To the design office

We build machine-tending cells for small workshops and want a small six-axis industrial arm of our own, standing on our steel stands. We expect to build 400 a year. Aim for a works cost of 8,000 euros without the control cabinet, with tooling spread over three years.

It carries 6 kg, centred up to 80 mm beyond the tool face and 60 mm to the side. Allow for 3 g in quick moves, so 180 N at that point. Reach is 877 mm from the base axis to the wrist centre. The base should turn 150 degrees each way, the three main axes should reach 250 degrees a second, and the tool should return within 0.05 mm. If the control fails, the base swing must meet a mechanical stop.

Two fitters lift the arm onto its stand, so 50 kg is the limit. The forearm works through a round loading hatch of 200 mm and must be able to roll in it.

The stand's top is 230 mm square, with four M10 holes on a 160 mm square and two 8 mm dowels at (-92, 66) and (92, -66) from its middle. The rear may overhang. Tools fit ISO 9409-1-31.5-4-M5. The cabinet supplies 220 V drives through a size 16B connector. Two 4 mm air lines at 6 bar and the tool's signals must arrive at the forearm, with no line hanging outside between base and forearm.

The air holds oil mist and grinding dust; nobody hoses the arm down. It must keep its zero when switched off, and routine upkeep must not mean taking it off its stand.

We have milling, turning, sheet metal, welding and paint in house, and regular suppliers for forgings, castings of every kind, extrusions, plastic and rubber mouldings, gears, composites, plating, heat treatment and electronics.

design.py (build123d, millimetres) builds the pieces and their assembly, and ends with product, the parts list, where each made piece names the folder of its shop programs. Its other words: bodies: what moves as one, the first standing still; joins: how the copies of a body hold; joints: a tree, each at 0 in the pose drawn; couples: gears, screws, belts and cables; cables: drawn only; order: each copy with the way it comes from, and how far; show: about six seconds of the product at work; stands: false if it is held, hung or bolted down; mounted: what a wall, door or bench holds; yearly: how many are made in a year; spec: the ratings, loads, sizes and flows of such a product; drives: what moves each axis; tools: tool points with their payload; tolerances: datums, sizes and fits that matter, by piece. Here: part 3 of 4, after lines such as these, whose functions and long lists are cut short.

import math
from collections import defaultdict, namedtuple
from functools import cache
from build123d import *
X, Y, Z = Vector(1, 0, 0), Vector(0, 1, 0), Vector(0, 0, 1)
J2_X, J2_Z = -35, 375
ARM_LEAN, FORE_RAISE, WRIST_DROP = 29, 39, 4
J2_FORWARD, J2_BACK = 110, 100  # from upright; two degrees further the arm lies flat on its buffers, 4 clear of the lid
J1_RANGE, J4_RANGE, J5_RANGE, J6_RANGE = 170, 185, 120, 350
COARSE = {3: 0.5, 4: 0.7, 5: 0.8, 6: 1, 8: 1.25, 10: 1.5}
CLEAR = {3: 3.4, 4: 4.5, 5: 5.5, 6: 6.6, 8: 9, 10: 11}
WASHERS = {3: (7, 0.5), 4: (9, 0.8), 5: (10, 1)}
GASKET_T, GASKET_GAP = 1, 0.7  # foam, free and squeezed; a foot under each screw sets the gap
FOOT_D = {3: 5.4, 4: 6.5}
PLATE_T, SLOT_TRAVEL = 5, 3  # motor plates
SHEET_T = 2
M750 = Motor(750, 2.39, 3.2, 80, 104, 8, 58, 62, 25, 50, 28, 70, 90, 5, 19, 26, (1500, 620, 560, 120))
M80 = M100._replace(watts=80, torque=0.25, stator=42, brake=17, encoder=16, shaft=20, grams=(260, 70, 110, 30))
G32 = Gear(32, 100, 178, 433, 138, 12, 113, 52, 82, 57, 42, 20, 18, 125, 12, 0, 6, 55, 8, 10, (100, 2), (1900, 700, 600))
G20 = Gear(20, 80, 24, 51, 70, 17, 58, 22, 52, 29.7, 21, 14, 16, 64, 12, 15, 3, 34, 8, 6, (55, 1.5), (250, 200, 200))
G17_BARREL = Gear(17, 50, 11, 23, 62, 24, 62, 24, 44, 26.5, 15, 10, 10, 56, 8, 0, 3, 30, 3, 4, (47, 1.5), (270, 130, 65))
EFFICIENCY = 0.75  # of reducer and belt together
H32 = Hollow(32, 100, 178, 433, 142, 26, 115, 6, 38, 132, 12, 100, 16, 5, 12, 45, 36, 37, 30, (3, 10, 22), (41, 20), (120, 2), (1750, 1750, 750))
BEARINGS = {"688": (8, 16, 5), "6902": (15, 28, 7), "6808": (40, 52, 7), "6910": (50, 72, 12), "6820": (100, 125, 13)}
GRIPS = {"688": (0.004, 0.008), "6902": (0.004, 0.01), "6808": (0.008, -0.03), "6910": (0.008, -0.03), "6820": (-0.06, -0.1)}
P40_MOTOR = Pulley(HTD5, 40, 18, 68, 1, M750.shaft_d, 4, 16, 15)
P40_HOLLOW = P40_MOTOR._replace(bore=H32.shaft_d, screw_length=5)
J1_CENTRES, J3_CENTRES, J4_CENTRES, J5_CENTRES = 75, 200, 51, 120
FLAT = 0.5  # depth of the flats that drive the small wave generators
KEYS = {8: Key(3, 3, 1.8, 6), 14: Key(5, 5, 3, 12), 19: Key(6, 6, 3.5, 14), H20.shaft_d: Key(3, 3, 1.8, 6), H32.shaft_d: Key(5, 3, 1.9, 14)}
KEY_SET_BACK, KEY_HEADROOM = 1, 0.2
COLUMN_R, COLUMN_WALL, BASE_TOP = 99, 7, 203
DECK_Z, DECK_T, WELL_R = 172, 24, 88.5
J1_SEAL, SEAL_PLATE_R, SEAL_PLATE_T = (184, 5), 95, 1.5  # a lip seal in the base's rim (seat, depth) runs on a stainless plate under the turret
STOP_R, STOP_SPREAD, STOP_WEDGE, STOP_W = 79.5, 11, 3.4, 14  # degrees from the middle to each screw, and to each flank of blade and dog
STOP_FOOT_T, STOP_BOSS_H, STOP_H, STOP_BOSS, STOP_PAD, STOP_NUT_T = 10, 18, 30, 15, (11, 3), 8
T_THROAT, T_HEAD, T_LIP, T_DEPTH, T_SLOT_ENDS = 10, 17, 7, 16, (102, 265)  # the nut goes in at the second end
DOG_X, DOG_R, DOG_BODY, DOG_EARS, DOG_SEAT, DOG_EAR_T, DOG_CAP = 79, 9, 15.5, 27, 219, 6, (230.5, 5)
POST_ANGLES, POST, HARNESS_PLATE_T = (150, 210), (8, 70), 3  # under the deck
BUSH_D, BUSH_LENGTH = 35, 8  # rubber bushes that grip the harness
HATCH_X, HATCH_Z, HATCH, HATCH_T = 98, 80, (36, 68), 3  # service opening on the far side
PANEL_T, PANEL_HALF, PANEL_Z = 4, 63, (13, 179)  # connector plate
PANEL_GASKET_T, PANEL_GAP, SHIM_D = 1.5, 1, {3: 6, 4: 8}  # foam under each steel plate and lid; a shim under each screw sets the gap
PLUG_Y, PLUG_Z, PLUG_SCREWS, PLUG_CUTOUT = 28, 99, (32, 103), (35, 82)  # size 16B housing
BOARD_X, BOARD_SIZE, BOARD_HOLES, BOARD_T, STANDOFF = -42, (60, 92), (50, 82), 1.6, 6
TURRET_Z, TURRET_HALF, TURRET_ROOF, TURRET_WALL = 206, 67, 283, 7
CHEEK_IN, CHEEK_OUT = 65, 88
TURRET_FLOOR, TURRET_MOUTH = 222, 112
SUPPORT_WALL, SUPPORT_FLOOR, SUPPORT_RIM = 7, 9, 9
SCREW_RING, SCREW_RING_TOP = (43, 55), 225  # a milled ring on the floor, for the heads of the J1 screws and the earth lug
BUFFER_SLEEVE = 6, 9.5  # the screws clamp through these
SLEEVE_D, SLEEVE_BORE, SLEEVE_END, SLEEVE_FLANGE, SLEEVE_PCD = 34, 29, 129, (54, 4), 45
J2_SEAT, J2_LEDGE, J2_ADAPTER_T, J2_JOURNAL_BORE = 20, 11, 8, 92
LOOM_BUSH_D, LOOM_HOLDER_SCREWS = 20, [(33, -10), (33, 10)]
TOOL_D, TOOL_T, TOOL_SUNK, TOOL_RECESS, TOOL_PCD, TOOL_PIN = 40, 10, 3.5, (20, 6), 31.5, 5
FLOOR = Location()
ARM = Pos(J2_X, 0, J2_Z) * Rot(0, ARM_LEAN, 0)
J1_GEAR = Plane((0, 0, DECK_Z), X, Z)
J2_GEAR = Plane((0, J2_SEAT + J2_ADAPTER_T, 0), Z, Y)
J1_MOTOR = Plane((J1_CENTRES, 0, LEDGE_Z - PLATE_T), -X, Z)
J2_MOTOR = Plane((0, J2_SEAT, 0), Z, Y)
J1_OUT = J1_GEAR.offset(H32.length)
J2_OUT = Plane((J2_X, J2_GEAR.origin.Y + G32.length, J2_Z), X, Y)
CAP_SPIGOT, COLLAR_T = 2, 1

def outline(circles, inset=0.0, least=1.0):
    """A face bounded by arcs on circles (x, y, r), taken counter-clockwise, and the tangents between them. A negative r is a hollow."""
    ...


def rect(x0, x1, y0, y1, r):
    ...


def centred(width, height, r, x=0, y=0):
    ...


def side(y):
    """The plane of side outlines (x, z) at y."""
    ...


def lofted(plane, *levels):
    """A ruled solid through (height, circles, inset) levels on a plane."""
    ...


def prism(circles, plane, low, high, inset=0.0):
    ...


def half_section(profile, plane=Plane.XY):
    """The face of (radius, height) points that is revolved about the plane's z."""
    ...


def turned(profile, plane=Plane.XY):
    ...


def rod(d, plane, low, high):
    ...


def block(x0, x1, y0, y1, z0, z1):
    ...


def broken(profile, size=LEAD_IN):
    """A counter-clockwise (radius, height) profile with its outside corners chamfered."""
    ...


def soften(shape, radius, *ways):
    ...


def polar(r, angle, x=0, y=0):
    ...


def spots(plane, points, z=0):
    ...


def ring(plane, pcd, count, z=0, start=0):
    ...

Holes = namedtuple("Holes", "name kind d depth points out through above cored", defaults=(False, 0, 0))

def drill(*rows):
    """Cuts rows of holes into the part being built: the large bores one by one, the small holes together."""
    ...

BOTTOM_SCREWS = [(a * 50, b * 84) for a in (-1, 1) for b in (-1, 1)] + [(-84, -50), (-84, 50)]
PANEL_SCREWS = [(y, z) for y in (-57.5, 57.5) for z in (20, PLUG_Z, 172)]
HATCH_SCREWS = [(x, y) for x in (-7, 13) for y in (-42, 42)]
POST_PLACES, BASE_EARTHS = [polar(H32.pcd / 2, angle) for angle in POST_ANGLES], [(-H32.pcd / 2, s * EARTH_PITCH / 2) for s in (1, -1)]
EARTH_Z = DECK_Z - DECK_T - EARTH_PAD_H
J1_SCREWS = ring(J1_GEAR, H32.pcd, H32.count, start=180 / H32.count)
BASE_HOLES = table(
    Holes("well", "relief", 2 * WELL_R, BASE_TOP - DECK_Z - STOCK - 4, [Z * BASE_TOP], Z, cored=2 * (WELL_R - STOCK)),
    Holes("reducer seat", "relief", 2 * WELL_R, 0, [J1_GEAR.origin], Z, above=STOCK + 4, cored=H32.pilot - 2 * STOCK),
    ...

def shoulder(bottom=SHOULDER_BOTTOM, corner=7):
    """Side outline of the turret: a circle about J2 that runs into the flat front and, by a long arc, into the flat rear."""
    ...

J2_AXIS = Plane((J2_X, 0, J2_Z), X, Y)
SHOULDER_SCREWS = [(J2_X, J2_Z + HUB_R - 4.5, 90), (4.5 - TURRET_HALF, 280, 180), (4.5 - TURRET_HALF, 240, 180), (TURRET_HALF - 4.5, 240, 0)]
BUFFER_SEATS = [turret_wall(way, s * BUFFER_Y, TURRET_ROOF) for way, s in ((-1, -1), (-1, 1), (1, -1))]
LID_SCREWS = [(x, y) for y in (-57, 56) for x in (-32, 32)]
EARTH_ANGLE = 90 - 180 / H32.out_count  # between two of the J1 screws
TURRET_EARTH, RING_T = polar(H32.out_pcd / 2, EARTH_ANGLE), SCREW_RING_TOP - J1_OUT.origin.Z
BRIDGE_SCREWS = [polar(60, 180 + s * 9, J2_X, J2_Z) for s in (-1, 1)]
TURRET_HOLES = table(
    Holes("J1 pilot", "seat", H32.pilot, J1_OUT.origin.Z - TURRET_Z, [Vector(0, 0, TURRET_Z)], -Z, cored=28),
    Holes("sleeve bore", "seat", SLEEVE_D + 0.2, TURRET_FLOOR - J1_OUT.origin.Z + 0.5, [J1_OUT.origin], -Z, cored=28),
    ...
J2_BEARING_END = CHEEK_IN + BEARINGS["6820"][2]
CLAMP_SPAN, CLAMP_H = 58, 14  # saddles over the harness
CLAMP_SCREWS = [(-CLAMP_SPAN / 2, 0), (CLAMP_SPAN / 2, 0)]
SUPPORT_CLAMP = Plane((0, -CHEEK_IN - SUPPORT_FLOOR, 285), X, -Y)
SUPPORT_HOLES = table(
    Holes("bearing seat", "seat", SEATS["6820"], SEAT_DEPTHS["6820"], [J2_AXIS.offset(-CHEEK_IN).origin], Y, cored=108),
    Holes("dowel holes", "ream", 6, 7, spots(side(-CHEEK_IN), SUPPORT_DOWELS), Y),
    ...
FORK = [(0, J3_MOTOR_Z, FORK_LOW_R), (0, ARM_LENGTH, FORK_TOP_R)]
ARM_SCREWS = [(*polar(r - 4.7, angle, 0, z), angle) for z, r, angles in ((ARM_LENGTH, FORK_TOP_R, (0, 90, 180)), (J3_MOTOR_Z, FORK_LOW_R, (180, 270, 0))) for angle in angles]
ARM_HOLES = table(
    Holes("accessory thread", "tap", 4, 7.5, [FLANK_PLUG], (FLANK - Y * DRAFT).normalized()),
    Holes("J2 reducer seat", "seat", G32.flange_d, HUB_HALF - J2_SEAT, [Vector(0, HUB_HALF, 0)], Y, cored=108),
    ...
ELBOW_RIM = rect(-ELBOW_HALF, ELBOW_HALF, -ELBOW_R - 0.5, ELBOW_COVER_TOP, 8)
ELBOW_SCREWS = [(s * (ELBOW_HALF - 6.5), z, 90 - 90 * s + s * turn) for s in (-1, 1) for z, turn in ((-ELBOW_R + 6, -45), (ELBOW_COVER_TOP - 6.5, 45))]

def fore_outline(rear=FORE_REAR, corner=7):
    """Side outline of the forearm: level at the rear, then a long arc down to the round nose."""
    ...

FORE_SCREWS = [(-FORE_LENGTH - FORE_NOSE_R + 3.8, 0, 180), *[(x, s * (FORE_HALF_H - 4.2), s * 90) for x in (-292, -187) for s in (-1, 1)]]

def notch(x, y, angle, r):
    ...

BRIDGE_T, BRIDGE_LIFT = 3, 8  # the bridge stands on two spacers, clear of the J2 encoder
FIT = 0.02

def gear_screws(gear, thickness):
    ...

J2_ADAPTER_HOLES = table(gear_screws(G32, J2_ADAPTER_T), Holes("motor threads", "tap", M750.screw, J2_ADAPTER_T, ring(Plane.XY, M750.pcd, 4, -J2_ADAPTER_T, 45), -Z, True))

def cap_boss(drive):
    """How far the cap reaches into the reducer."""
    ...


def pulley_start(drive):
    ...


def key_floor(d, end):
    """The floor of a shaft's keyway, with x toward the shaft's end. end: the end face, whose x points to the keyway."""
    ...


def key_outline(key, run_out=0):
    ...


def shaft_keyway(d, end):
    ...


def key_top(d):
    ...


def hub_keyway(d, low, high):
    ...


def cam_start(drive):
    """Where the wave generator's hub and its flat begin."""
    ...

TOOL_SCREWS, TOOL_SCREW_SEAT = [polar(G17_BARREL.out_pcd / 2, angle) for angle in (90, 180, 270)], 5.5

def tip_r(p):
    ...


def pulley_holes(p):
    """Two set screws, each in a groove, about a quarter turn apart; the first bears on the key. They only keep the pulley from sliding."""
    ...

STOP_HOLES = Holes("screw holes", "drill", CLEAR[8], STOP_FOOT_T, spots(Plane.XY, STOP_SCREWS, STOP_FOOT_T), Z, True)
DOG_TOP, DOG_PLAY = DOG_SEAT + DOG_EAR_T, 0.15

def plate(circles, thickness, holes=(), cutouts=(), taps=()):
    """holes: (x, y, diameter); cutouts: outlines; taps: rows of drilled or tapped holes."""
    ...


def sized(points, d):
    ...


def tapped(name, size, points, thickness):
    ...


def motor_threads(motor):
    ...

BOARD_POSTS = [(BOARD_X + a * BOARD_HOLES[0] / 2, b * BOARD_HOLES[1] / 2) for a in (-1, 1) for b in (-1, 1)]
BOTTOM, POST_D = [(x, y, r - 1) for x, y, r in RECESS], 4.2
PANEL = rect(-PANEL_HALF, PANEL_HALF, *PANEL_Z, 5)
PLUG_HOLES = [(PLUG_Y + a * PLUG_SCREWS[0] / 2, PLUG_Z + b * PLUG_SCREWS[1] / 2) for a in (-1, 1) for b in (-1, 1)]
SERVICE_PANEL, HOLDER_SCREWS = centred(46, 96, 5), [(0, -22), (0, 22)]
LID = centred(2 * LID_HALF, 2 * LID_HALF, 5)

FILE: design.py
def make_harness_plate():
    """Hangs under the deck and holds the harness still, so that it twists above and no plug is pulled."""
    (x, y), (_, other_y) = POST_PLACES
    return plate([(0, 0, 25), (x, y, 7), (x - 18, 0, -25), (x, other_y, 7)], HARNESS_PLATE_T, [(0, 0, BUSH_D)] + sized(POST_PLACES, CLEAR[5]))


BRIDGE_TAPS = [tapped("cover thread", 4, [(J2_X, J2_Z)], BRIDGE_T)]


def make_cover_bridge():
    """Reaches over the cable loop to take the near cover's centre screw."""
    return plate([(J2_X, J2_Z, 7), *[(x, z, 5) for x, z in BRIDGE_SCREWS]], BRIDGE_T, sized(BRIDGE_SCREWS, CLEAR[3]), taps=BRIDGE_TAPS)


def make_stop_pad():
    return plate(centred(STOP_PAD[0], STOP_PAD[0], 1), STOP_PAD[1])


CLAMP_W, CLAMP_T, CLAMP_INSIDE, CLAMP_LENGTH = 14, 1.5, 34, 70


def make_harness_clamp():
    """A saddle of bent sheet."""
    half, top = CLAMP_INSIDE / 2 + CLAMP_T / 2, CLAMP_H + CLAMP_T / 2
    middle = [(-CLAMP_LENGTH / 2, CLAMP_T / 2), (-half, CLAMP_T / 2), (-half, top), (half, top), (half, CLAMP_T / 2), (CLAMP_LENGTH / 2, CLAMP_T / 2)]
    with BuildPart() as part:
        with BuildSketch(Plane.XZ) as profile:
            with BuildLine():
                FilletPolyline(*middle, radius=1.5 * CLAMP_T)
            trace(line_width=CLAMP_T)
        extrude(profile.sketch, CLAMP_W / 2, both=True)
        drill(Holes("screw holes", "drill", CLEAR[4], CLAMP_T, spots(Plane.XY, CLAMP_SCREWS, CLAMP_T), Z, True))
    return part.part


def gasket(circles, width, screws, foot_d, thickness=GASKET_T, web=3):
    """A frame of foam along a cover's rim that passes inside the foot of each screw."""
    with BuildPart() as part:
        with BuildSketch() as frame:
            add(outline(circles, 0.3))
            add(outline(circles, width, 3), mode=Mode.SUBTRACT)
            add([outline(notch(*screw, foot_d / 2 + web)) for screw in screws])
            add([outline(notch(*screw, foot_d / 2 + 0.2)) for screw in screws], mode=Mode.SUBTRACT)
            add(outline(circles, 0.3), mode=Mode.INTERSECT)
        extrude(frame.sketch, thickness, dir=Z)
    return part.part


def make_shoulder_gasket():
    return gasket(shoulder(), 5, SHOULDER_SCREWS, FOOT_D[3])


def make_arm_gasket():
    return gasket(FORK, 6, ARM_SCREWS, FOOT_D[4])


def make_elbow_gasket():
    return gasket(ELBOW_RIM, 4.5, ELBOW_SCREWS, FOOT_D[4])


def make_forearm_gasket():
    return gasket(fore_outline(), 5, FORE_SCREWS, FOOT_D[3], web=2.2)


def make_connector_gasket():
    return gasket(PANEL, 7, [(y, z, 0 if y > 0 else 180) for y, z in PANEL_SCREWS], SHIM_D[4], PANEL_GASKET_T)


def make_lid_gasket():
    return plate(LID, PANEL_GASKET_T, [(0, 0, TURRET_MOUTH)] + sized(LID_SCREWS, SHIM_D[3] + 0.4))


def make_service_gasket():
    return plate(SERVICE_PANEL, PANEL_GASKET_T, sized(HATCH_SCREWS, SHIM_D[3] + 0.4), [centred(*HATCH, 4)])


def make_bottom_gasket():
    return plate(BOTTOM, PANEL_GASKET_T, [(0, 0, 2 * (COLUMN_R - COLUMN_WALL - 1))] + sized(BOTTOM_SCREWS, SHIM_D[4] + 0.4))


def make_encoder_board():
    return plate(centred(*BOARD_SIZE, 3), BOARD_T, [(x - BOARD_X, y, 3.2) for x, y in BOARD_POSTS])


# ================================================================ bought pieces
def hexagon(flats, plane, low, high):
    return Solid.extrude(Face(Wire.make_polygon(spots(plane, [polar(flats / math.sqrt(3), 60 * k) for k in range(6)], low))), plane.z_dir * (high - low))


def thread(size, start, end, male=False, pitches=COARSE):
    return {"male": male, "d": size, "pitch": pitches[size], "from": list(start), "to": list(end)}


def threads(*rows):
    return [thread(row.d, point, point - row.out * row.depth) for row in rows if row.kind == "tap" for point in row.points]


def cap_screw(size, length):
    head, key, tip = {3: 5.5, 4: 7, 5: 8.5, 6: 10, 8: 13, 10: 16}[size] / 2, {3: 2.5, 4: 3, 5: 4, 6: 5, 8: 6, 10: 8}[size], 0.1 * size
    with BuildPart() as part:
        revolve(half_section([(0, -length), (size / 2 - tip, -length), (size / 2, tip - length), (size / 2, 0), (head, 0), (head, 0.9 * size), (head - tip, size), (0, size)]), Axis.Z)
        add(hexagon(key, Plane.XY, 0.45 * size, size), mode=Mode.SUBTRACT)
    return part.part


def washer_screw(size, length):
    """A cap screw with a captive washer, whose underside is z = 0."""
    d, t = WASHERS[size]
    return Pos(0, 0, t) * cap_screw(size, length) + rod(d, Plane.XY, 0, t)


def button_screw(size, length):
    head, high = {3: 5.7, 4: 7.6, 6: 10.5, 8: 14}[size] / 2, 0.55 * size
    with BuildPart() as part:
        revolve(half_section([(0, -length), (size / 2, -length), (size / 2, 0), (head, 0), (head, 0.15 * high), (0.88 * head, 0.45 * high), (0.45 * head, high), (0, high)]), Axis.Z)
        add(hexagon({3: 2, 4: 2.5, 6: 4, 8: 5}[size], Plane.XY, 0.3 * high, high), mode=Mode.SUBTRACT)
    return part.part


def set_screw(size, length):
    with BuildPart() as part:
        revolve(half_section([(0, -length), (0.38 * size, -length), (size / 2, 0.12 * size - length), (size / 2, 0), (0, 0)]), Axis.Z)
        add(hexagon(size / 2, Plane.XY, -2, 0), mode=Mode.SUBTRACT)
    return part.part


def bush(outer, inner, length, edge=0.3):
    return turned(broken([(inner / 2, 0), (outer / 2, 0), (outer / 2, length), (inner / 2, length)], edge))


def race(name, inner):
    bore, outer, width = BEARINGS[name]
    middle = bore + 0.32 * (outer - bore)
    return bush(middle, bore, width, 0.2) if inner else bush(outer, middle + 0.1, width, 0.2)


def o_ring(bore, cord):
    return Solid.make_torus((bore + cord) / 2, cord / 2)


def seal_groove(bore, cord):
    return turned([(bore / 2 - 0.15 * cord, -1), (bore / 2 + 1.15 * cord, -1), (bore / 2 + 1.15 * cord, 0.8 * cord), (bore / 2 - 0.15 * cord, 0.8 * cord)])


def belt(p, centres):
    """Lies on the tips of the teeth of two like pulleys, at the origin and along x."""
    ends = [(0, 0, tip_r(p)), (centres, 0, tip_r(p))]
    with BuildPart() as part:
        extrude(outline(ends, -p.tooth.belt_t) - outline(ends), p.belt / 2, dir=Z, both=True)
    return part.part


# A servo motor: flange on z = 0, shaft along +z, sockets toward +x.
def drum_d(m):
    return 0.5 * m.frame


POWER, SIGNAL, TAB = -1, 1, 4  # the two sockets stand side by side on the brake; the encoder's reaches back to its cap


def socket_block(m, which):
    return prism(rect(m.encoder_d / 2 - 6, m.frame / 2, *sorted((0.2 * which, 0.2 * m.frame * which)), 1.5), Plane.XY, -m.stator - m.brake - TAB * (which == SIGNAL), -m.stator)


def socket_at(m, which, face):
    """Where a plug sits on a socket: on its "top", its "side" or its "back"."""
    x, y, z = 0.45 * m.frame, 0.1 * m.frame * which, -m.stator - 0.3 * m.brake
    return Vector({"top": (m.frame / 2, y, z), "side": (x, 2 * y, z), "back": (x, y, -m.stator - m.brake - TAB * (which == SIGNAL))}[face])


def motor_stator(m):
    relief = m.pcd / 2 / math.sqrt(2) - m.screw - 0.3
    with BuildPart() as part:
        with BuildSketch() as frame:
            Rectangle(m.frame, m.frame)
            Circle(m.corner / 2, mode=Mode.INTERSECT)
        extrude(frame.sketch, -m.stator)
        add([prism(rect(relief, relief + 30, relief, relief + 30, m.screw), Plane.XY.rotated((0, 0, 90 * k)), -m.stator, -m.flange_t) for k in range(4)], mode=Mode.SUBTRACT)
        add(turned(broken([(0, 0), (m.pilot / 2 - FIT, 0), (m.pilot / 2 - FIT, 2), (0, 2)])))
        add(turned([(0, -m.stator), (4.03, -m.stator), (4.03, 5 - m.stator), (drum_d(m) / 2 + 0.5, 5 - m.stator), (drum_d(m) / 2 + 0.5, -10), (m.shaft_d / 2 + 0.02, -10),
                    (m.shaft_d / 2 + 0.02, 2), (0, 2)]), mode=Mode.SUBTRACT)
        drill(Holes("flange holes", "drill", CLEAR[m.screw], m.flange_t, ring(Plane.XY, m.pcd, 4, 0, 45), Z, True))
    return part.part


def motor_end_thread(m):
    return Holes("end thread", "tap", m.screw, 2 * m.screw + 1, [Vector(0, 0, m.shaft)], Z)


def motor_rotor(m):
    tail, r = -m.stator - m.brake - m.encoder / 2, m.shaft_d / 2 - FIT
    with BuildPart() as part:
        revolve(half_section([(0, tail), (3.99, tail), (3.99, 5.1 - m.stator), (drum_d(m) / 2, 5.1 - m.stator), (drum_d(m) / 2, -10.1), (r, -10.1), (r, m.shaft - 0.5), (r - 0.5, m.shaft), (0, m.shaft)]), Axis.Z)
        add(block(r - FLAT, 20, -20, 20, 4, m.shaft) if m is M80 else shaft_keyway(m.shaft_d, Plane.XY.offset(m.shaft)), mode=Mode.SUBTRACT)
        if m in (M750, M80):
            drill(motor_end_thread(m))
    return part.part


def motor_brake(m):
    with BuildPart() as part:
        add(rod(m.brake_d, Plane.XY, -m.stator - m.brake, -m.stator))
        add(socket_block(m, POWER))
        add(rod(8.1, Plane.XY, -m.stator - m.brake, -m.stator), mode=Mode.SUBTRACT)
    return part.part


def motor_encoder(m):
    top = -m.stator - m.brake
    with BuildPart() as part:
        add(soften(rod(m.encoder_d - 4 * (m.frame == 40), Plane.XY, top - m.encoder, top), 2, -Z))
        add(socket_block(m, SIGNAL))
        add(rod(m.brake_d, Plane.XY, top, -m.stator), mode=Mode.SUBTRACT)
        add(rod(8.1, Plane.XY, top - m.encoder / 2 - 0.5, top), mode=Mode.SUBTRACT)
    return part.part


# A strain-wave unit: input face on z = 0, output along +z. Teeth, balls and rollers aren't drawn.
def gear_ring(g):
    """Where the crossed rollers run, between housing and output."""
    return (8, 15) if g is G20 else (g.cup + 2, min(g.body - 1, g.cup + 8))


def gear_housing(g):
    r, (low, high) = g.out_d / 2, gear_ring(g)
    outside = [(g.flange_d / 2 - FIT, 0), (g.flange_d / 2 - FIT, g.flange_t)] + [(g.body_d / 2 - FIT, g.flange_t), (g.body_d / 2 - FIT, g.body)] * (g.body > g.flange_t)
    with BuildPart() as part:
        revolve(half_section(broken(outside + [(r, g.body), (r, high), (r + 1.5, high), (r + 1.5, low), (r, low), (r, 0)], 0.3)), Axis.Z)
        add(seal_groove(*g.seal), mode=Mode.SUBTRACT)
        drill(gear_screws(g, 0)._replace(depth=g.flange_t))
    return part.part


def output_holes(g):
    points = spots(Plane.XY, TOOL_SCREWS, g.length - TOOL_SUNK) if g is G17_BARREL else ring(Plane.XY, g.out_pcd, g.out_count, g.length)
    return Holes("output threads", "tap", g.out_screw, points[0].Z - g.cup, points, Z, True)


def gear_output(g):
    """The flexspline's cup, on the inner ring of the output bearing."""
    r, (low, high) = g.out_d / 2 - 0.03, gear_ring(g)
    with BuildPart() as part:
        revolve(half_section([(r - 1, CAP_SPIGOT + 0.5), (r, CAP_SPIGOT + 0.5), (r, low + 0.04), (r + 1.48, low + 0.04), (r + 1.48, high - 0.04), (r, high - 0.04),
                              (r, g.length - 0.4), (r - 0.4, g.length), (g.hole / 2, g.length), (g.hole / 2, g.cup), (r - 1, g.cup)]), Axis.Z)
        if g is G17_BARREL:
            add(rod(TOOL_D, Plane.XY, g.length - TOOL_SUNK, g.length), mode=Mode.SUBTRACT)
            add(rod(TOOL_PIN, Plane((TOOL_PCD / 2, 0, 0)), g.length - TOOL_SUNK - 5, g.length), mode=Mode.SUBTRACT)
        drill(output_holes(g)._replace(depth=output_holes(g).depth - 0.5))
    return part.part


WAVE_WEB = 2.5


def wave_generator(g, shaft_d, screw, drive=None):
    """The cam inside the cup, with a keyed or flatted bore that ends in a web; dished round the boss of a belt drive's cap."""
    r, low, top = g.out_d / 2 - 1.08, CAP_SPIGOT + 0.7, g.tip + WAVE_WEB
    hub, high = min(shaft_d / 2 + 5, r - 2), min(g.cup - 4, top)
    dish = [(0, cam_start(drive)), (drive.boss_d / 2 + 1, cam_start(drive)), (drive.boss_d / 2 + 1, low)] if drive else [(0, low)]
    bore = rod(shaft_d, Plane.XY, 0, g.tip)
    with BuildPart() as part:
        revolve(half_section(dish + [(r, low), (r, high)] + [(hub, high), (hub, top)] * (high < top) + [(0, top)]), Axis.Z)
        add(bore + hub_keyway(shaft_d, 0, g.tip - KEY_SET_BACK + KEY_HEADROOM) if g is G32 else bore - block(shaft_d / 2 - FLAT, 20, -20, 20, -1, 40), mode=Mode.SUBTRACT)
        add(rod(CLEAR[screw], Plane.XY, 0, top), mode=Mode.SUBTRACT)
    return part.part


def hollow_holes(h):
    return Holes("output threads", "tap", h.screw, h.thread, ring(Plane.XY, h.out_pcd, h.out_count, h.length), Z)


def hollow_housing(h):
    r, shaft, (deep, low, high) = h.pilot / 2, h.shaft_d / 2 + 0.02, h.race
    with BuildPart() as part:
        revolve(half_section(broken([(r - FIT, -h.spigot), (r - FIT, 0), (h.flange_d / 2, 0), (h.flange_d / 2, h.flange_t), (r, h.flange_t), (r, high), (r + deep, high), (r + deep, low), (r, low),
                                     (r, 4), (shaft, 4), (shaft, -h.spigot)], 0.3)), Axis.Z)
        add(seal_groove(*h.seal), mode=Mode.SUBTRACT)
        drill(Holes("screw holes", "drill", CLEAR[h.screw], h.flange_t, ring(Plane.XY, h.pcd, h.count, h.flange_t, 180 / h.count), Z, True))
    return part.part


def hollow_output(h):
    r, shaft, (deep, low, high), (cam, end) = h.pilot / 2 - 0.03, h.shaft_d / 2 + 0.02, h.race, h.cam
    bore = [(h.bore / 2, h.length), (h.bore / 2, h.tip + 0.1), (shaft, h.tip + 0.1)] if h.tip < h.length else [(shaft, h.length)]
    with BuildPart() as part:
        revolve(half_section([(cam, 4.5), (r, 4.5), (r, low + 0.04), (r + deep - 0.02, low + 0.04), (r + deep - 0.02, high - 0.04), (r, high - 0.04), (r, h.length - 0.5), (r - 0.5, h.length),
                              *bore, (shaft, end + 0.1), (cam, end + 0.1)]), Axis.Z)
        drill(hollow_holes(h))
    return part.part


def hollow_wave_generator(h):
    r, (cam, end) = h.shaft_d / 2 - FIT, h.cam
    with BuildPart() as part:
        revolve(half_section([(h.bore / 2, -h.shaft), (r, -h.shaft), (r, 4.1), (cam - 0.05, 4.1), (cam - 0.05, end), (r, end), (r, h.tip), (h.bore / 2, h.tip)]), Axis.Z)
        add(shaft_keyway(h.shaft_d, Plane(-Z * h.shaft, X, -Z)), mode=Mode.SUBTRACT)
    return part.part


def face_seal():
    """Stands in its seat on z = 0; its lip leans outward and is drawn 0.3 into the plate that it presses on."""
    r, depth = J1_SEAL[0] / 2 + 0.1, J1_SEAL[1]
    top = depth + TURRET_Z - SEAL_PLATE_T - BASE_TOP + 0.3
    return turned([(WELL_R, 0), (r, 0), (r, depth - 1.5), (WELL_R + 1.4, depth - 1.5), (r, top), (r - 0.8, top), (WELL_R, depth - 1)])


# The size 16B connector: the plate's outer face is z = 0, the long side runs along y.
PLUG_BASE, PLUG_BODY, PLUG_H, HOOD_H, GLAND_PITCH = (43, 113, 4), (43, 93), 28, 70, 36


def plug_housing():
    with BuildPart() as part:
        add(prism(centred(*PLUG_BASE[:2], 4), Plane.XY, 0, PLUG_BASE[2]))
        add(prism(centred(*PLUG_BODY, 4), Plane.XY, 0, PLUG_H))
        add(prism(centred(PLUG_CUTOUT[0], PLUG_CUTOUT[1] - 2, 2), Plane.XY, 0, PLUG_H), mode=Mode.SUBTRACT)
        drill(Holes("screw holes", "drill", CLEAR[4], PLUG_BASE[2], [Vector(y - PLUG_Y, z - PLUG_Z, 0) for y, z in PLUG_HOLES], -Z, True))
    return part.part


def plug_insert():
    with BuildPart() as part:
        add(prism(centred(PLUG_CUTOUT[0], PLUG_CUTOUT[1] - 2, 2), Plane.XY, PLUG_H - 8, PLUG_H))
        add(prism(centred(PLUG_CUTOUT[0] - 4, PLUG_CUTOUT[1] - 10, 2), Plane.XY, 8, PLUG_H + 12))
    return part.part


def plug_lever():
    """One of two stirrups that pull the hood down."""
    with BuildPart() as part:
        add(prism([(22, 14, 5), (48, 24, 4), (49, 36, 3), (30, 36, 5)], Plane.YZ, -PLUG_BODY[0] / 2 - 1.5, PLUG_BODY[0] / 2 + 1.5))
        add(block(-PLUG_BODY[0] / 2, PLUG_BODY[0] / 2, 0, PLUG_BODY[1] / 2 + 0.5, 0, 50), mode=Mode.SUBTRACT)
    return part.part


def plug_hood():
    low, full = PLUG_H, centred(*PLUG_BODY, 4)
    with BuildPart() as part:
        add(lofted(Plane.XY, (low, full, 0), (low + 22, full, 0), (low + HOOD_H, centred(PLUG_BODY[0] - 3, 72, 4), 0)))
        add(prism(full, Plane.XY, low + 17, low + 22, -1))
        add(prism(centred(PLUG_CUTOUT[0], PLUG_CUTOUT[1] - 2, 2), Plane.XY, low, low + 24), mode=Mode.SUBTRACT)
    return part.part


def gland():
    with BuildPart() as part:
        add(hexagon(27, Plane.XY, 0, 5))
        add(hexagon(26, Plane.XY, 7, 15))
        revolve(half_section([(6, 0), (12, 0), (12, 16), (10.5, 19), (8, 21), (6, 21)]), Axis.Z)
    return part.part


PORT_LENGTH, PORT_PROUD, ELBOW_DEPTH, SPOUT, SOCKET_BORE = 11, 1.2, 5.5, 11, 7


def straight_socket():
    """A signal socket with an M10 x 1 thread; its collar lies on z = 0."""
    with BuildPart() as part:
        revolve(half_section([(0, -PORT_LENGTH), (5, -PORT_LENGTH), (5, 0), (6, 0), (6, PORT_PROUD), (0, PORT_PROUD)]), Axis.Z)
        add(rod(SOCKET_BORE, Plane.XY, -4, PORT_PROUD), mode=Mode.SUBTRACT)
    return part.part


def angled_socket():
    """The same as a swivel elbow that is screwed in from behind the plate, z = 0; its spout points along x."""
    spout, top = Plane((0, 0, -ELBOW_DEPTH), Y, X), PANEL_T + PORT_PROUD
    with BuildPart() as part:
        revolve(half_section([(0, -10), (6, -10), (6, 0), (5, 0), (5, top), (0, top)]), Axis.Z)
        add(rod(8, spout, 0, SPOUT))
        add(rod(SOCKET_BORE, Plane.XY, 1, top), mode=Mode.SUBTRACT)
    return part.part


# The air couplings are bulkhead unions with two push-in ends to ISO 14743, for polyurethane hose 4 x 2.5.
# At each end the hose passes a collet and an O-ring, and meets a stop
HOSE_D, HOSE_BORE, HOSE_DEPTH, PUSH_IN_D, UNION_WEB, UNION_ELBOW_DEPTH = 4, 2.5, 11, 8, 3, 7
UNION_STOP = Plane((0, 0, PORT_PROUD - HOSE_DEPTH - UNION_WEB), X, -Z)  # of the inner hose, with z toward the mouth
UNION_ELBOW_STOP = Plane((UNION_WEB, 0, -UNION_ELBOW_DEPTH), Y, X)


def push_in_ends(top, stop):
    """Gives the union being built its inner barrel and release ring, and a hose socket at each end."""
    r, neck = PUSH_IN_D / 2, HOSE_DEPTH - 2.5
    add(turned([(0, -UNION_WEB), (r, -UNION_WEB), (r, neck), (r - 1, neck), (r - 1, HOSE_DEPTH - 1), (r, HOSE_DEPTH - 1), (r, HOSE_DEPTH), (0, HOSE_DEPTH)], stop))
    drill(Holes("outer socket", "seat", HOSE_D, HOSE_DEPTH, [Z * top], Z), Holes("inner socket", "seat", HOSE_D, HOSE_DEPTH, [stop.offset(HOSE_DEPTH).origin], stop.z_dir))


def straight_union():
    """Its collar lies on z = 0. The inner end passes through the M10 x 1 thread, and the air way between the stops takes a 2.5 key."""
    with BuildPart() as part:
        revolve(half_section([(0, -PORT_LENGTH), (5, -PORT_LENGTH), (5, 0), (6, 0), (6, PORT_PROUD), (0, PORT_PROUD)]), Axis.Z)
        push_in_ends(PORT_PROUD, UNION_STOP)
        add(hexagon(HOSE_BORE, UNION_STOP, -UNION_WEB, 0), mode=Mode.SUBTRACT)
    return part.part


def angled_union():
    """A swivel elbow that is screwed in by its hexagon from behind the plate, z = 0; its inner end points along x."""
    top, back = PANEL_T + PORT_PROUD, -UNION_ELBOW_DEPTH - PUSH_IN_D / 2 - 0.5
    with BuildPart() as part:
        revolve(half_section([(0, back), (5, back), (5, top), (0, top)]), Axis.Z)
        add(hexagon(12, Plane.XY, -2.5, 0))
        push_in_ends(top, UNION_ELBOW_STOP)
        add(rod(HOSE_BORE + 0.5, Plane.XY, -UNION_ELBOW_DEPTH - HOSE_D / 2, 0), mode=Mode.SUBTRACT)
        add(rod(HOSE_BORE, UNION_ELBOW_STOP, -UNION_WEB, 0), mode=Mode.SUBTRACT)
    return part.part


def cable_bush(d, opening):
    """A split rubber bush with its flange on z = 0; it closes on the harness as it is pushed in."""
    with BuildPart() as part:
        revolve(half_section([(0, -BUSH_LENGTH), (d / 2 - 0.5, -BUSH_LENGTH), (d / 2 + 0.2, 1 - BUSH_LENGTH), (d / 2 + 0.2, 0), (d / 2 + 1.5, 0), (d / 2 + 1.5, 2), (0, 2)]), Axis.Z)
        with BuildSketch(Plane.XY.offset(2)) as hole:
            SlotOverall(*opening) if opening[0] > opening[1] else Circle(opening[0] / 2)
        extrude(hole.sketch, -BUSH_LENGTH - 2, mode=Mode.SUBTRACT)
    return part.part


CLIP_T, CLIP_BORE, CLIP_REACH = 1.6, 8.6, 10


def lead_clip():
    """A P-clip whose doubled tab lies on z = 0; its loop stands along x from the screw."""
    loop = Plane((CLIP_REACH, 0, CLIP_BORE / 2 + 1), X, Y)
    with BuildPart() as part:
        add([block(-4, CLIP_REACH, -4, 4, 0, CLIP_T), rod(CLIP_BORE + 2, loop, -4, 4)])
        add([rod(CLIP_BORE, loop, -4, 4), rod(CLEAR[3], Plane.XY, 0, CLIP_T)], mode=Mode.SUBTRACT)
    return part.part


def lead_plug(d):
    """A keyed plug latched in its coupler, on a cable along z."""
    return turned([(d / 2, -14), (3.8, -14), (5, -10), (5, -3), (5.5, -3), (5.5, 3), (5, 3), (5, 10), (3.8, 14), (d / 2, 14)])


POST_STUD, POST_HOLE = 8, Holes("thread", "tap", 5, 11, [Vector(0, 0, -POST[1])], -Z)


def post():
    """A hexagon spacer that hangs from z = 0 by its stud."""
    with BuildPart() as part:
        add(hexagon(POST[0], Plane.XY, -POST[1], 0))
        add(rod(5, Plane.XY, 0, POST_STUD))
        drill(POST_HOLE)
    return part.part


CELL_D, CELL_L, CELL_PITCH, CELL_MOUTH = 14.3, 50.3, 16.7, 13.5


def cell():
    return turned([(0, 0), (CELL_D / 2, 0), (CELL_D / 2, CELL_L - 1.2), (2.5, CELL_L - 1.2), (2.5, CELL_L), (0, CELL_L)])


CELL_SEATS = [Plane((s * CELL_PITCH / 2, -CELL_L / 2, 2 + CELL_D / 2), X, Y) for s in (-1, 1)]


def cell_holder():
    with BuildPart() as part:
        add(prism(centred(34, 60, 2), Plane.XY, 0, 13))
        add([rod(CELL_D, seat, 0, CELL_L) for seat in CELL_SEATS], mode=Mode.SUBTRACT)
        add([block(seat.origin.X - CELL_MOUTH / 2, seat.origin.X + CELL_MOUTH / 2, -CELL_L / 2, CELL_L / 2, seat.origin.Z, 14) for seat in CELL_SEATS], mode=Mode.SUBTRACT)
        drill(Holes("screw wells", "relief", 6.5, 11, spots(Plane.XY, HOLDER_SCREWS, 13), Z), Holes("screw holes", "drill", CLEAR[3], 2, spots(Plane.XY, HOLDER_SCREWS, 2), Z, True))
    return part.part


LUG_T, LUG_MOUTH, SERRATED_T = 1, Vector(16, 0, 2.4), 0.5


def earth_lug():
    return plate([(0, 0, 4), (12, 0, 2.5)], LUG_T, [(0, 0, 4.3)]) + rod(4.4, Plane(LUG_MOUTH, Y, X), -8, 0)


# ================================================================ the list of pieces
PIECES, SHAPES, PLACES, BODIES = {}, {}, defaultdict(list), defaultdict(list)
JOINS, JOINTS, COUPLES, DRIVES = [], [], [], []
WHITE_PAINT, WHITE_PLASTIC = "#f4f4f4 paint", "#f4f4f4 plastic"
A356, ALLOY, C45, S235, DC01 = "aluminium A356", "aluminium 6061-T6", "steel C45", "mild steel S235", "steel DC01"


def made(material, finish, *names):
    for name in names:
        folder = name.lower().replace(" ", "_")
        PIECES[name], SHAPES[name] = {"folder": folder, "material": material, "finish": finish}, globals()["make_" + folder]


def bought(name, what, shape, **facts):
    PIECES[name], SHAPES[name] = {"bought": what, **facts}, shape
    return name


# The foundry delivers the castings heat treated to T6, which is no step of their own here
made(A356, WHITE_PAINT, "Base", "Turret", "Shoulder support", "Upper arm", "Elbow housing", "Forearm neck", "Forearm", "Wrist body")
made("ABS", WHITE_PLASTIC, "Near shoulder cover", "Far shoulder cover", "Arm cover", "Elbow cover", "Forearm cover")
made("foam", "#d8d8d8 foam", "Shoulder gasket", "Arm gasket", "Elbow gasket", "Forearm gasket", "Connector gasket", "Lid gasket", "Service gasket", "Bottom gasket")
made(ALLOY, "aluminium", "J2 adapter", "J6 adapter", "J3 input cap", "Wrist input cap", "J3 trunnion", "J5 trunnion", "J5 cable guide")
made(ALLOY, "hard anodised aluminium", "J1 motor pulley", "J1 hollow pulley", "J3 pulley", "J4 motor pulley", "J4 hollow pulley", "Wrist pulley")
made(C45, "blackened steel", "J3 input shaft", "Wrist input shaft", "Tool flange", "J1 stop nut")
made("alloy steel 42CrMo4", "blackened steel", "J1 stop block", "J1 stop dog")
made("stainless steel 304", "stainless steel", "J1 seal plate")
made(S235, "zinc steel", "J1 motor plate", "J3 motor plate", "J4 motor plate", "J5 motor plate", "Harness plate", "Loom holder")
made(DC01, "zinc steel", "Bottom plate", "Cover bridge", "Harness clamp")
made(DC01, WHITE_PAINT, "Connector plate", "Service panel", "Turret lid")
made("acetal (POM)", "white plastic", "Cable sleeve", "J4 sleeve")
made("rubber NBR", "#c98a1e rubber", "Front buffer", "Rear buffer", "Stop pad")
made("rubber NBR", "#f4f4f4 rubber", "Stop cap")
made("FR4", "green", "Encoder board")


# ================================================================ putting it together
# Screws at the joints are class 12.9, the button heads at J3 and J5 10.9. All but the earth screws get thread locker: those of the plastic covers a cyanoacrylate grade
# made for plastics, and only 0.2 N m. The flanges of the J2 and J6 motors, the output faces and the J1 seal plate are bedded in liquid gasket; neither is drawn
def copy(piece, body, place):
    PLACES[piece].append(place.location if isinstance(place, Plane) else place)
    BODIES[body].append(f"{piece}-{len(PLACES[piece])}")
    return BODIES[body][-1]


def world(frame, plane):
    return Plane(frame * plane.location)


def point_in(frame, point):
    return (frame * Pos(point)).position


def way_in(frame, way):
    return point_in(frame, way) - frame.position


def numbers(vector):
    return [round(c, 5) for c in vector]


def put(copies, way=None, travel=0):
    return {"put": copies if isinstance(copies, list) else [copies], **({"from": numbers(way), "travel": travel} if way else {})}


def fit_group(name, steps, way, travel):
    return [{"group": name, "steps": steps}, put("@" + name, way, travel)]


def screws(body, frame, row, grip, length, button=False, washer=False, size=None, out=None):
    """Screws into a row of holes, through so much metal."""
    size, out = size or row.d, out or row.out
    if washer:
        piece = bought(f"Washer screw M{size}x{length}", f"socket cap screw M{size}x{length} with captive washer, ISO 10644", lambda: washer_screw(size, length), material="bolt steel 23MnB4",
                       finish="blackened steel", threads=[thread(size, (0, 0, 0), (0, 0, WASHERS[size][1] - length), True)])
    else:
        piece = bought(f"{'Button' if button else 'Cap'} screw M{size}x{length}", f"{'ISO7380' if button else 'ISO4762'} M{size}x{length}",
                       lambda: (button_screw if button else cap_screw)(size, length), finish="blackened steel")
    return put([copy(piece, body, frame * Plane(point + out * grip, z_dir=out).location) for point in row.points], way_in(frame, out), length + 1)


def one_screw(body, plane, z, size, length):
    return screws(body, plane.location, Holes("", "tap", size, 0, [Vector(0, 0, z)], Z), 0, length)


def dowels(body, frame, row, length, into, sunk):
    d = row.d
    piece = bought(f"Dowel {d}x{length}", f"ISO2338 {d}x{length}", lambda: turned(broken([(0, 0), (d / 2, 0), (d / 2, length), (0, length)], d / 10)))
    pins = [copy(piece, body, frame * Plane(point - row.out * sunk, z_dir=row.out).location) for point in row.points]
    JOINS.extend([pin, into, "press"] for pin in pins)  # m6 in H7, drawn at the nominal size
    return put(pins, way_in(frame, row.out), sunk + 1)


def bearing(name, plane, shaft, shaft_body, housing, housing_body):
    """Both rings of a sealed ball bearing, each pressed or bedded as its fit asks. One that is pressed on both rings has the wider clearance C3."""
    bore, outer, width = BEARINGS[name]
    rings, clearance = [], " C3" * (min(GRIPS[name]) > 0)
    for inner, body, seat, grip in zip((True, False), (shaft_body, housing_body), (shaft, housing), GRIPS[name]):
        piece = bought(f"Bearing {name} {'inner' if inner else 'outer'} ring", f"sealed ball bearing {name}-2RS{clearance}, {bore} x {outer} x {width}", lambda inner=inner: race(name, inner),
                       material="bearing steel 100Cr6", finish="steel")
        rings.append(copy(piece, body, plane))
        JOINS.append([rings[-1], seat, "press" if grip > 0 else "glue"])
    return rings


def lip_seal(d, cap, body, plane):
    """Keeps the reducer's grease off the belt."""
    bore, (outer, width) = BEARINGS[d.bearing][0], d.seal
    piece = bought(f"Shaft seal {bore}", f"radial shaft seal G {bore} x {outer} x {width}", lambda: bush(outer + 0.2, bore, width - 0.2), material="rubber NBR", finish="black rubber")
    ring_copy = copy(piece, body, plane.offset(BEARINGS[d.bearing][2] - d.cap_t + 0.1))
    JOINS.append([ring_copy, cap, "press"])
    return put(ring_copy, plane.z_dir, 15)


def keyed(d, body, end):
    """Lays the key into a shaft. end: the shaft's end face, whose x points to the keyway."""
    key = KEYS[d]
    piece = bought(f"Key {key.width}x{key.height}x{key.length}", f"parallel key DIN 6885 A {key.width} x {key.height} x {key.length}",
                   lambda: prism(key_outline(key), Plane.XY, 0, key.height), material=C45, finish="steel")
    return put(copy(piece, body, key_floor(d, end)), end.x_dir, key.height + 1)


def seal(size, body, plane):
    bore, cord = size
    return copy(bought(f"O-ring {bore}x{cord}", f"ORING {bore}x{cord}", lambda: o_ring(bore, cord), material="rubber NBR"), body, plane.offset(0.4 * cord))


def sealing_cap(g, flexspline, body, plane):
    """Shuts the grease in, once the wave generator's screw has gone through the output's bore."""
    cap = copy(bought(f"Sealing cap {g.hole}", f"solid rubber plug for a bore of {g.hole}", lambda: rod(g.hole + 1.2, Plane.XY, 0, 2.5), material="rubber NBR", finish="black rubber"),
               body, plane.offset(g.length - 6.2))
    JOINS.append([cap, flexspline, "press"])
    return put(cap, plane.z_dir, 10)

def grip_harness(opening, holder, body, plane, d=BUSH_D):
    label = f"{opening[0]:g} x {opening[1]:g}"
    rubber = copy(bought(f"Cable bush {label}", f"split cable bush {d}, opening {label}", lambda: cable_bush(d, opening), material="rubber NBR", finish="black rubber"), body, plane)
    JOINS.append([rubber, holder, "press"])
    return put(rubber, plane.z_dir, BUSH_LENGTH + 4)


def gasketed(body, piece, seat, row):
    """A flat gasket on a seat, and a shim at each of its screws."""
    size, outer = row.d, SHIM_D[row.d]
    shim = bought("Shim ring" + " small" * (size == 3), f"shim ring DIN 988 {size} x {outer} x {PANEL_GAP}", lambda: bush(outer, size + 0.1, PANEL_GAP, 0.1), material=DC01, finish="zinc steel")
    return [put(copy(piece, body, seat.offset((PANEL_GAP - PANEL_GASKET_T) / 2)), seat.z_dir, 10),
            put([copy(shim, body, Plane(point, seat.x_dir, seat.z_dir)) for point in row.points], seat.z_dir, 10)]


def loom_holder(body, frame, plane, row):
    holder = copy("Loom holder", body, world(frame, plane))
    return [put(holder, way_in(frame, row.out), 25), screws(body, frame, row, HARNESS_PLATE_T, 10),
            grip_harness((12.5, 12.5), holder, body, world(frame, plane.offset(HARNESS_PLATE_T)), LOOM_BUSH_D)]


def earthed(body, seat, length):
    """One ring terminal under a screw of its own, on a serrated washer that bites into bare metal."""
    lug = bought("Earth lug", "crimp ring terminal M4, 2.5 mm2", earth_lug, material="copper", finish="tin")
    washer = bought("Serrated washer", "serrated lock washer DIN 6798 A 4.3", lambda: bush(8, 4.3, SERRATED_T, 0.05), material="stainless spring steel 301", finish="steel")
    return [put(copy(washer, body, seat), seat.z_dir, 5), put(copy(lug, body, seat.offset(SERRATED_T)), seat.z_dir, 5),
            screws(body, seat.location, Holes("", "tap", 4, 0, [Vector(0, 0, 0)], Z), SERRATED_T + LUG_T, length, button=True)]


def hinge(name, on, moves, plane, axis=None, span=None):
    JOINTS.append({"name": name, "type": "hinge", "on": on, "moves": moves, "at": numbers(plane.origin), "axis": numbers(axis or plane.z_dir), **({"range": span} if span else {})})


def servo(axis, m, host, plane):
    """The four parts of a servo motor, and the hinge of its rotor."""
    label = f"{m.watts} W{' short' * (m is M80)} motor"
    unit = f"AC servo motor 220 V {m.watts} W, {m.frame} frame, {m.torque} N m, shaft {m.shaft_d} x {m.shaft}, with oil seal, 24 V brake of {m.holds} N m and 23-bit absolute encoder"
    ends = {"threads": threads(motor_end_thread(m))} if m in (M750, M80) else {}
    parts = [("stator", motor_stator, host, {"material": C45, "finish": "black paint"}), ("rotor", motor_rotor, f"{axis} rotor", {"material": C45, "finish": "steel", **ends}),
             ("brake", motor_brake, host, {"material": C45, "finish": "dark grey paint"}), ("encoder", motor_encoder, host, {"material": "PBT-GF30", "finish": "#8c1c1c plastic"})]
    hinge(f"{axis} rotor", host, f"{axis} rotor", plane)
    return [copy(bought(f"{label} {part}", unit, lambda shape=shape: shape(m), grams=grams, **facts), body, plane) for (part, shape, body, facts), grams in zip(parts, m.grams)]


def reducer(axis, g, host, child, driver, plane, out, wave):
    """Housing, flexspline and wave generator of a strain-wave unit; out is its output face."""
    unit = f"{'short-cup ' * (g.size <= 20)}strain wave reducer size {g.size}, {g.ratio}:1, {g.rated} N m, with crossed-roller output bearing and lip seal"
    label = f"Size {g.size}{' barrel' * (g is G17_BARREL)} reducer"
    finish = "blackened steel" if g is G17_BARREL else "steel"
    parts = [("housing", lambda: gear_housing(g), host, plane, {"finish": finish}),
             ("flexspline", lambda: gear_output(g), child, out.offset(-g.length), {"finish": finish, "threads": threads(output_holes(g))}),
             ("wave generator", wave, driver, plane, {"finish": "steel"})]
    return coupled(axis, driver, g.ratio, [copy(bought(f"{label} {part}", unit, shape, grams=grams, material="alloy steel 42CrMo4", **facts), body, place)
                                           for (part, shape, body, place, facts), grams in zip(parts, g.grams)])


def hollow_reducer(axis, h, label, host, child, plane, out, pulley_piece, p):
    """A hollow unit with its O-ring and pulley, as built on the bench; out is its output face."""
    unit = f"hollow strain wave reducer size {h.size}, {h.ratio}:1, {h.rated} N m, with crossed-roller output bearing and lip seals"
    body, driven = f"{axis} input", Plane(plane.offset(p.width - h.shaft).origin, plane.x_dir, -plane.z_dir)
    hinge(body, host, body, plane)
    kinds = [("housing", hollow_housing, host, plane, {}), ("flexspline", hollow_output, child, out.offset(-h.length), {"threads": threads(hollow_holes(h))}),
             ("wave generator", hollow_wave_generator, body, plane, {})]
    parts = coupled(axis, body, h.ratio, [copy(bought(f"{label} {part}", unit, lambda shape=shape: shape(h), grams=grams, material="alloy steel 42CrMo4", finish="steel", **facts), on_body, place)
                                          for (part, shape, on_body, place, facts), grams in zip(kinds, h.grams)])
    wheel, pulley_steps = pulley_on(pulley_piece, p, body, driven, driven.offset(p.width))
    return wheel, driven, [put(parts), put(seal(h.seal, host, plane), -plane.z_dir, 40), *pulley_steps]


def coupled(axis, driver, ratio, parts):
    COUPLES.append({"follows": driver, "drive": axis, "ratio": -ratio, "between": [parts[2], parts[1]], "unit": True})
    return parts


def drive(axis, motor, m, g, speed):
    """Rated by motor or reducer, whichever gives less."""
    geared = m.torque * g.ratio * EFFICIENCY
    DRIVES.append({"joint": axis, "by": motor[:2], "rated": min(g.rated, int(geared)), "peak": min(g.peak, int(3 * geared)), "speed": speed, "brake": True})


def pulley_on(piece, p, body, plane, end):
    """A pulley that comes over the shaft's end, with its key and set screws."""
    wheel = copy(piece, body, plane)
    screw = bought(f"Set screw M{p.screw}x{p.screw_length}", f"ISO4026 M{p.screw}x{p.screw_length}", lambda: set_screw(p.screw, p.screw_length))
    steps = [keyed(p.bore, body, end), put(wheel, end.z_dir, 30)]
    for row, tip in zip(pulley_holes(p).values(), (key_top(p.bore), p.bore / 2 - FIT)):
        top = world(plane.location, Plane(row.out * (tip + p.screw_length) + Z * p.width / 2, z_dir=row.out))
        steps.append(put(copy(screw, body, top), top.z_dir, tip_r(p)))
    return wheel, steps


def belt_motor(axis, m, host, plane, piece, p, driven, centres):
    """A motor on its plate with its pulley, as built on the bench. driven: the plane of the other pulley's flange."""
    plate_copy = copy(f"{axis} motor plate", host, plane)
    motor = servo(axis, m, host, plane)
    wheel, steps = pulley_on(piece, p, f"{axis} rotor", Plane(driven.from_local_coords((centres, 0, p.width)), plane.x_dir, -driven.z_dir), plane.offset(m.shaft))
    length = {3: 10, 4: 12, 5: 14}[m.screw]
    return motor, wheel, [put(plate_copy), put(motor, -plane.z_dir, 40), screws(host, plane.location, motor_threads(m), PLATE_T + m.flange_t, length, washer=m is M750, out=-Z), *steps]


def belt_on(axis, host, p, driven, centres, motor_wheel, wheel):
    code = f"{round(2 * centres + p.teeth * p.tooth.pitch)}-{p.tooth.pitch}M-{p.belt}"
    band = copy(bought(f"{axis} belt", f"toothed belt HTD {code}", lambda: belt(p, centres), material="rubber CR", finish="black rubber"), host, driven.offset(p.width / 2))
    COUPLES.append({"follows": f"{axis} rotor", "drive": f"{axis} input", "between": [wheel, motor_wheel], "belt": band})
    return {"put": [band], "in_place": "wound"}  # an endless belt: laid round one pulley, worked onto the other and tensioned by the motor plate


def belt_reducer(axis, d, host, child, plane, out, prefix, pulley_piece):
    """A reducer with its input cap, shaft, bearings and pulley, as built on the bench."""
    body, z, width = f"{axis} input", plane.z_dir, BEARINGS[d.bearing][2]
    hinge(body, host, body, plane)
    cap, shaft = copy(f"{prefix} input cap", host, plane), copy(f"{prefix} input shaft", body, plane)
    races = [bearing(d.bearing, plane.offset(low), shaft, body, cap, host) for low in (-d.cap_t, cap_boss(d) - width)]
    parts = reducer(axis, d.gear, host, child, body, plane, out, lambda: wave_generator(d.gear, d.pulley.bore, d.screw, d))
    bore, length = BEARINGS[d.bearing][0], -d.cap_t - pulley_start(d)
    spacer = bought(f"Spacer {bore}", f"spacer ring {bore} x {d.collar_d} x {length}", lambda: bush(d.collar_d, bore + 0.1, length, 0.1), material="steel C45", finish="steel")
    driven = Plane(plane.offset(pulley_start(d)).origin, plane.x_dir, -z)
    wheel, pulley_steps = pulley_on(pulley_piece, d.pulley, body, driven, driven.offset(d.pulley.width))
    # The inner bearing is pressed onto the shaft first and into the cap by its outer ring; the outer bearing follows on both rings at once, so no force passes the balls
    steps = [put(cap), lip_seal(d, cap, host, plane), *fit_group(f"{axis} input shaft", [put(shaft), put(races[1], -z, 35)], z, 35), put(races[0], -z, 25),
             put(copy(spacer, body, plane.offset(pulley_start(d))), -z, 25), *pulley_steps,
             put(seal(d.gear.seal, host, plane), z, 25), put(parts, z, 25), one_screw(body, plane, d.gear.tip + WAVE_WEB, d.screw, 12 if d.screw == 5 else 8),
             sealing_cap(d.gear, parts[1], child, plane)]
    return wheel, driven, steps


def trunnion(axis, t, body, frame, plane, carried, carried_body, row):
    seat = world(frame, plane)
    sleeve = copy(f"{axis} trunnion", body, seat)
    races = bearing(t.bearing, seat.offset(t.shoulder), sleeve, body, carried, carried_body)
    return [*fit_group(f"{axis} trunnion", [put(sleeve), put(races, seat.z_dir, 15)], -seat.z_dir, 45), screws(body, frame, row, t.flange_t, 12 if t.screw == 4 else 8)]


def covered(body, frame, piece, gasket_piece, plane, row, seat, length):
    """A gasket and a cover on the rim that plane lies on, and the screws."""
    at = world(frame, plane)
    return [put(copy(gasket_piece, body, at.offset((GASKET_GAP - GASKET_T) / 2)), at.z_dir, 30), put(copy(piece, body, at.offset(GASKET_GAP)), at.z_dir, 40),
            screws(body, frame, row, GASKET_GAP + seat, length)]


UNDER_DECK = Plane.XY.offset(DECK_Z - DECK_T)
HARNESS_PLATE_AT = UNDER_DECK.offset(-POST[1] - HARNESS_PLATE_T)
BASE_LUGS = [Plane((x, y, EARTH_Z), polar(1, math.copysign(50, y)), -Z) for x, y in BASE_EARTHS]
TURRET_LUG = Plane((*TURRET_EARTH, SCREW_RING_TOP), polar(-1, EARTH_ANGLE), Z)


def under_the_deck():
    piece = bought("Harness post", f"hexagon spacer M5 x {POST[1]}, stud and tapped hole", post, material="free-cutting steel 11SMnPb30", finish="zinc steel",
                   threads=[thread(5, (0, 0, 0), (0, 0, POST_STUD), True), *threads(POST_HOLE)])
    holder = copy("Harness plate", "base", HARNESS_PLATE_AT)
    return [*[step for seat in BASE_LUGS for step in earthed("base", seat, 10)],
            put([copy(piece, "base", Pos(*point)) for point in spots(UNDER_DECK, POST_PLACES)], -Z, 15),
            *fit_group("harness plate", [put(holder), grip_harness((28.5, 14.5), holder, "base", HARNESS_PLATE_AT.offset(HARNESS_PLATE_T))], -Z, 100),
            screws("base", FLOOR, POST_HOLE._replace(points=spots(HARNESS_PLATE_AT, POST_PLACES)), 0, 12)]


def j1_stop():
    """The nut is laid in at the slot's end and pushed round to the front."""
    at = Plane(J1_GEAR.origin, -X, Z)
    nut, stop = copy("J1 stop nut", "base", at.offset(-T_LIP - STOP_NUT_T)), copy("J1 stop block", "base", at)
    flanks = [world(at.location, Plane((*polar(STOP_R, s * STOP_WEDGE), (STOP_BOSS_H + STOP_H) / 2), Z, polar(1, s * (STOP_WEDGE + 90)))) for s in (-1, 1)]
    pads = [copy("Stop pad", "base", flank) for flank in flanks]
    JOINS.extend([pad, stop, "glue"] for pad in pads)
    return [{**put(nut, Z, 50), "turn": {"at": numbers(at.origin), "axis": numbers(Z), "angle": T_SLOT_ENDS[1] + STOP_SPREAD - 180}},
            *fit_group("J1 stop", [put(stop), *[put(pad, flank.z_dir, 10) for pad, flank in zip(pads, flanks)]], Z, 35), screws("base", at.location, STOP_HOLES, 0, 25, size=8)]


def j1_dog(turret):
    cap = copy("Stop cap", "turret", Pos(0, 0, DOG_CAP[0]))
    JOINS.append([cap, turret, "press"])
    return [put(copy("J1 stop dog", "turret", Plane(Z * DOG_TOP, X, -Z)), Z, 100), screws("turret", FLOOR, TURRET_HOLES["dog threads"], DOG_TOP - TURRET_Z, 16, out=Z), put(cap, Z, 60)]


def base_and_j1():
    """The motor goes in from below after the reducer. The belt goes on through the rear window, flat through the gap of 6 between motor shaft and deck,
    and is tensioned there; a new one must pass over the harness's unplugged end."""
    base = copy("Base", "base", FLOOR)
    hinge("J1", "base", "turret", J1_GEAR, span=[-J1_RANGE, J1_RANGE])
    wheel, driven, gear_steps = hollow_reducer("J1", H32, "Hollow reducer", "base", "turret", J1_GEAR, J1_OUT, "J1 hollow pulley", P40_HOLLOW)
    motor, motor_wheel, motor_steps = belt_motor("J1", M750, "base", J1_MOTOR, "J1 motor pulley", P40_MOTOR, driven, J1_CENTRES)
    drive("J1", motor, M750, H32, 288)
    lip = copy(bought("J1 seal", f"axial lip seal {2 * WELL_R:g} x {J1_SEAL[0]} x 7, greased", face_seal, material="rubber NBR", finish="black rubber"), "base", Pos(0, 0, BASE_TOP - J1_SEAL[1]))
    JOINS.append([lip, base, "press"])
    return [put(base), *fit_group("J1 reducer", gear_steps, Z, 80),
            screws("base", FLOOR, BASE_HOLES["reducer threads"]._replace(points=J1_SCREWS), H32.flange_t, 35), *j1_stop(), put(lip, Z, 15),
            {"group": "J1 motor", "steps": motor_steps}, {"put": ["@J1 motor"], "path": [[0, 0, -1], [-9, 0, 0], [0, 0, -26], [-25, 0, 0], [0, 0, -150]]},
            screws("base", FLOOR, BASE_HOLES["motor plate threads"], PLATE_T, 16, washer=True),
            belt_on("J1", "base", P40_MOTOR, driven, J1_CENTRES, motor_wheel, wheel), *under_the_deck()]


def buffer_on(piece, at, row):
    outer, length = BUFFER_SLEEVE
    sleeve = bought("Buffer sleeve", f"spacer sleeve 4.3 x {outer} x {length}", lambda: bush(outer, 4.3, length, 0.2), material="free-cutting steel 11SMnPb30", finish="zinc steel")
    return [put(copy(piece, "turret", at), at.z_dir, 30), put([copy(sleeve, "turret", Plane(point, at.x_dir, at.z_dir)) for point in row.points], at.z_dir, 15),
            screws("turret", FLOOR, row, length, 16, washer=True)]


def turret_and_j2():
    """The J2 drive lies between hub and cheek: it is the one drive for which a link must come off."""
    gear, seat, holes = world(ARM, J2_GEAR), world(ARM, J2_MOTOR), TURRET_HOLES
    turret, arm, support = copy("Turret", "turret", FLOOR), copy("Upper arm", "arm", ARM), copy("Shoulder support", "turret", FLOOR)
    hinge("J2", "turret", "arm", gear, span=[-J2_FORWARD - ARM_LEAN, J2_BACK - ARM_LEAN])
    motor = servo("J2", M750, "arm", seat)
    parts = reducer("J2", G32, "arm", "turret", "J2 rotor", gear, J2_OUT, lambda: wave_generator(G32, M750.shaft_d, M750.screw))
    COUPLES[-1]["ratio"] = G32.ratio  # the housing turns and the flexspline stands
    drive("J2", motor, M750, G32, 288)
    floor = TURRET_FLOOR - J1_OUT.origin.Z
    drive_steps = [put(copy("J2 adapter", "arm", gear)), put(motor, -Y, 40), screws("arm", gear.location, J2_ADAPTER_HOLES["motor threads"], M750.flange_t, 14),
                   keyed(M750.shaft_d, "J2 rotor", seat.offset(M750.shaft)), put(seal(G32.seal, "arm", gear), Y, 25), put(parts, Y, 25),
                   one_screw("J2 rotor", gear, G32.tip + WAVE_WEB, M750.screw, 12), sealing_cap(G32, parts[1], "turret", gear)]
    arm_steps = [put(arm), *fit_group("J2 drive", drive_steps, Y, 160), screws("arm", ARM, ARM_HOLES["J2 reducer threads"], J2_ADAPTER_T + G32.flange_t, 30),
                 put(bearing("6820", J2_AXIS.offset(-J2_BEARING_END), arm, "arm", support, "turret"), -Y, 25)]
    turret_steps = [put(turret), put(copy("J1 seal plate", "turret", Pos(0, 0, TURRET_Z - SEAL_PLATE_T)), -Z, 10), screws("turret", FLOOR, holes["seal plate threads"], SEAL_PLATE_T, 6, button=True)]
    roof = Plane.XY.offset(TURRET_ROOF)
    lid_threads, bridge_threads = holes["lid threads, near"]._replace(points=spots(roof, LID_SCREWS)), SUPPORT_HOLES["bridge threads"]
    spacer = bought("Bridge spacer", f"spacer sleeve 3.2 x 8 x {BRIDGE_LIFT}", lambda: bush(8, 3.2, BRIDGE_LIFT, 0.2), material="free-cutting steel 11SMnPb30", finish="zinc steel")
    return [*fit_group("turret", turret_steps, Z, 30),
            screws("turret", FLOOR, holes["J1 output holes"], RING_T, 25, size=5, out=Z), *earthed("turret", TURRET_LUG, 8),
            put(copy("Cable sleeve", "turret", Pos(0, 0, TURRET_FLOOR)), Z, 170), screws("turret", FLOOR, holes["sleeve threads"], floor + SLEEVE_FLANGE[1], 12, out=Z),
            *j1_dog(turret), *gasketed("turret", "Lid gasket", roof, lid_threads), put(copy("Turret lid", "turret", roof.offset(PANEL_GAP)), Z, 10),
            screws("turret", FLOOR, lid_threads, PANEL_GAP + SHEET_T, 8, button=True),
            *[step for k, at in enumerate(BUFFER_SEATS) for step in buffer_on("Front buffer" if at.origin.X < 0 else "Rear buffer", at, holes[f"buffer {k + 1} threads"])],
            *fit_group("upper arm", arm_steps, -Y, 200), screws("turret", FLOOR, holes["J2 output holes"], 0, 20, size=G32.out_screw),
            dowels("turret", FLOOR, holes["support dowels"], 10, turret, 4.8), put(support, -Y, 30),
            screws("turret", FLOOR, holes["support threads"], SUPPORT_WALL, 20),
            put(copy("Harness clamp", "turret", SUPPORT_CLAMP), -Y, 20), screws("turret", FLOOR, SUPPORT_HOLES["clamp threads"], CLAMP_T, 8),
            put([copy(spacer, "turret", Plane(point, X, -Y)) for point in bridge_threads.points], -Y, 10),
            put(copy("Cover bridge", "turret", side(-CHEEK_OUT - BRIDGE_LIFT)), -Y, 10), screws("turret", FLOOR, bridge_threads, BRIDGE_LIFT + BRIDGE_T, 16)]
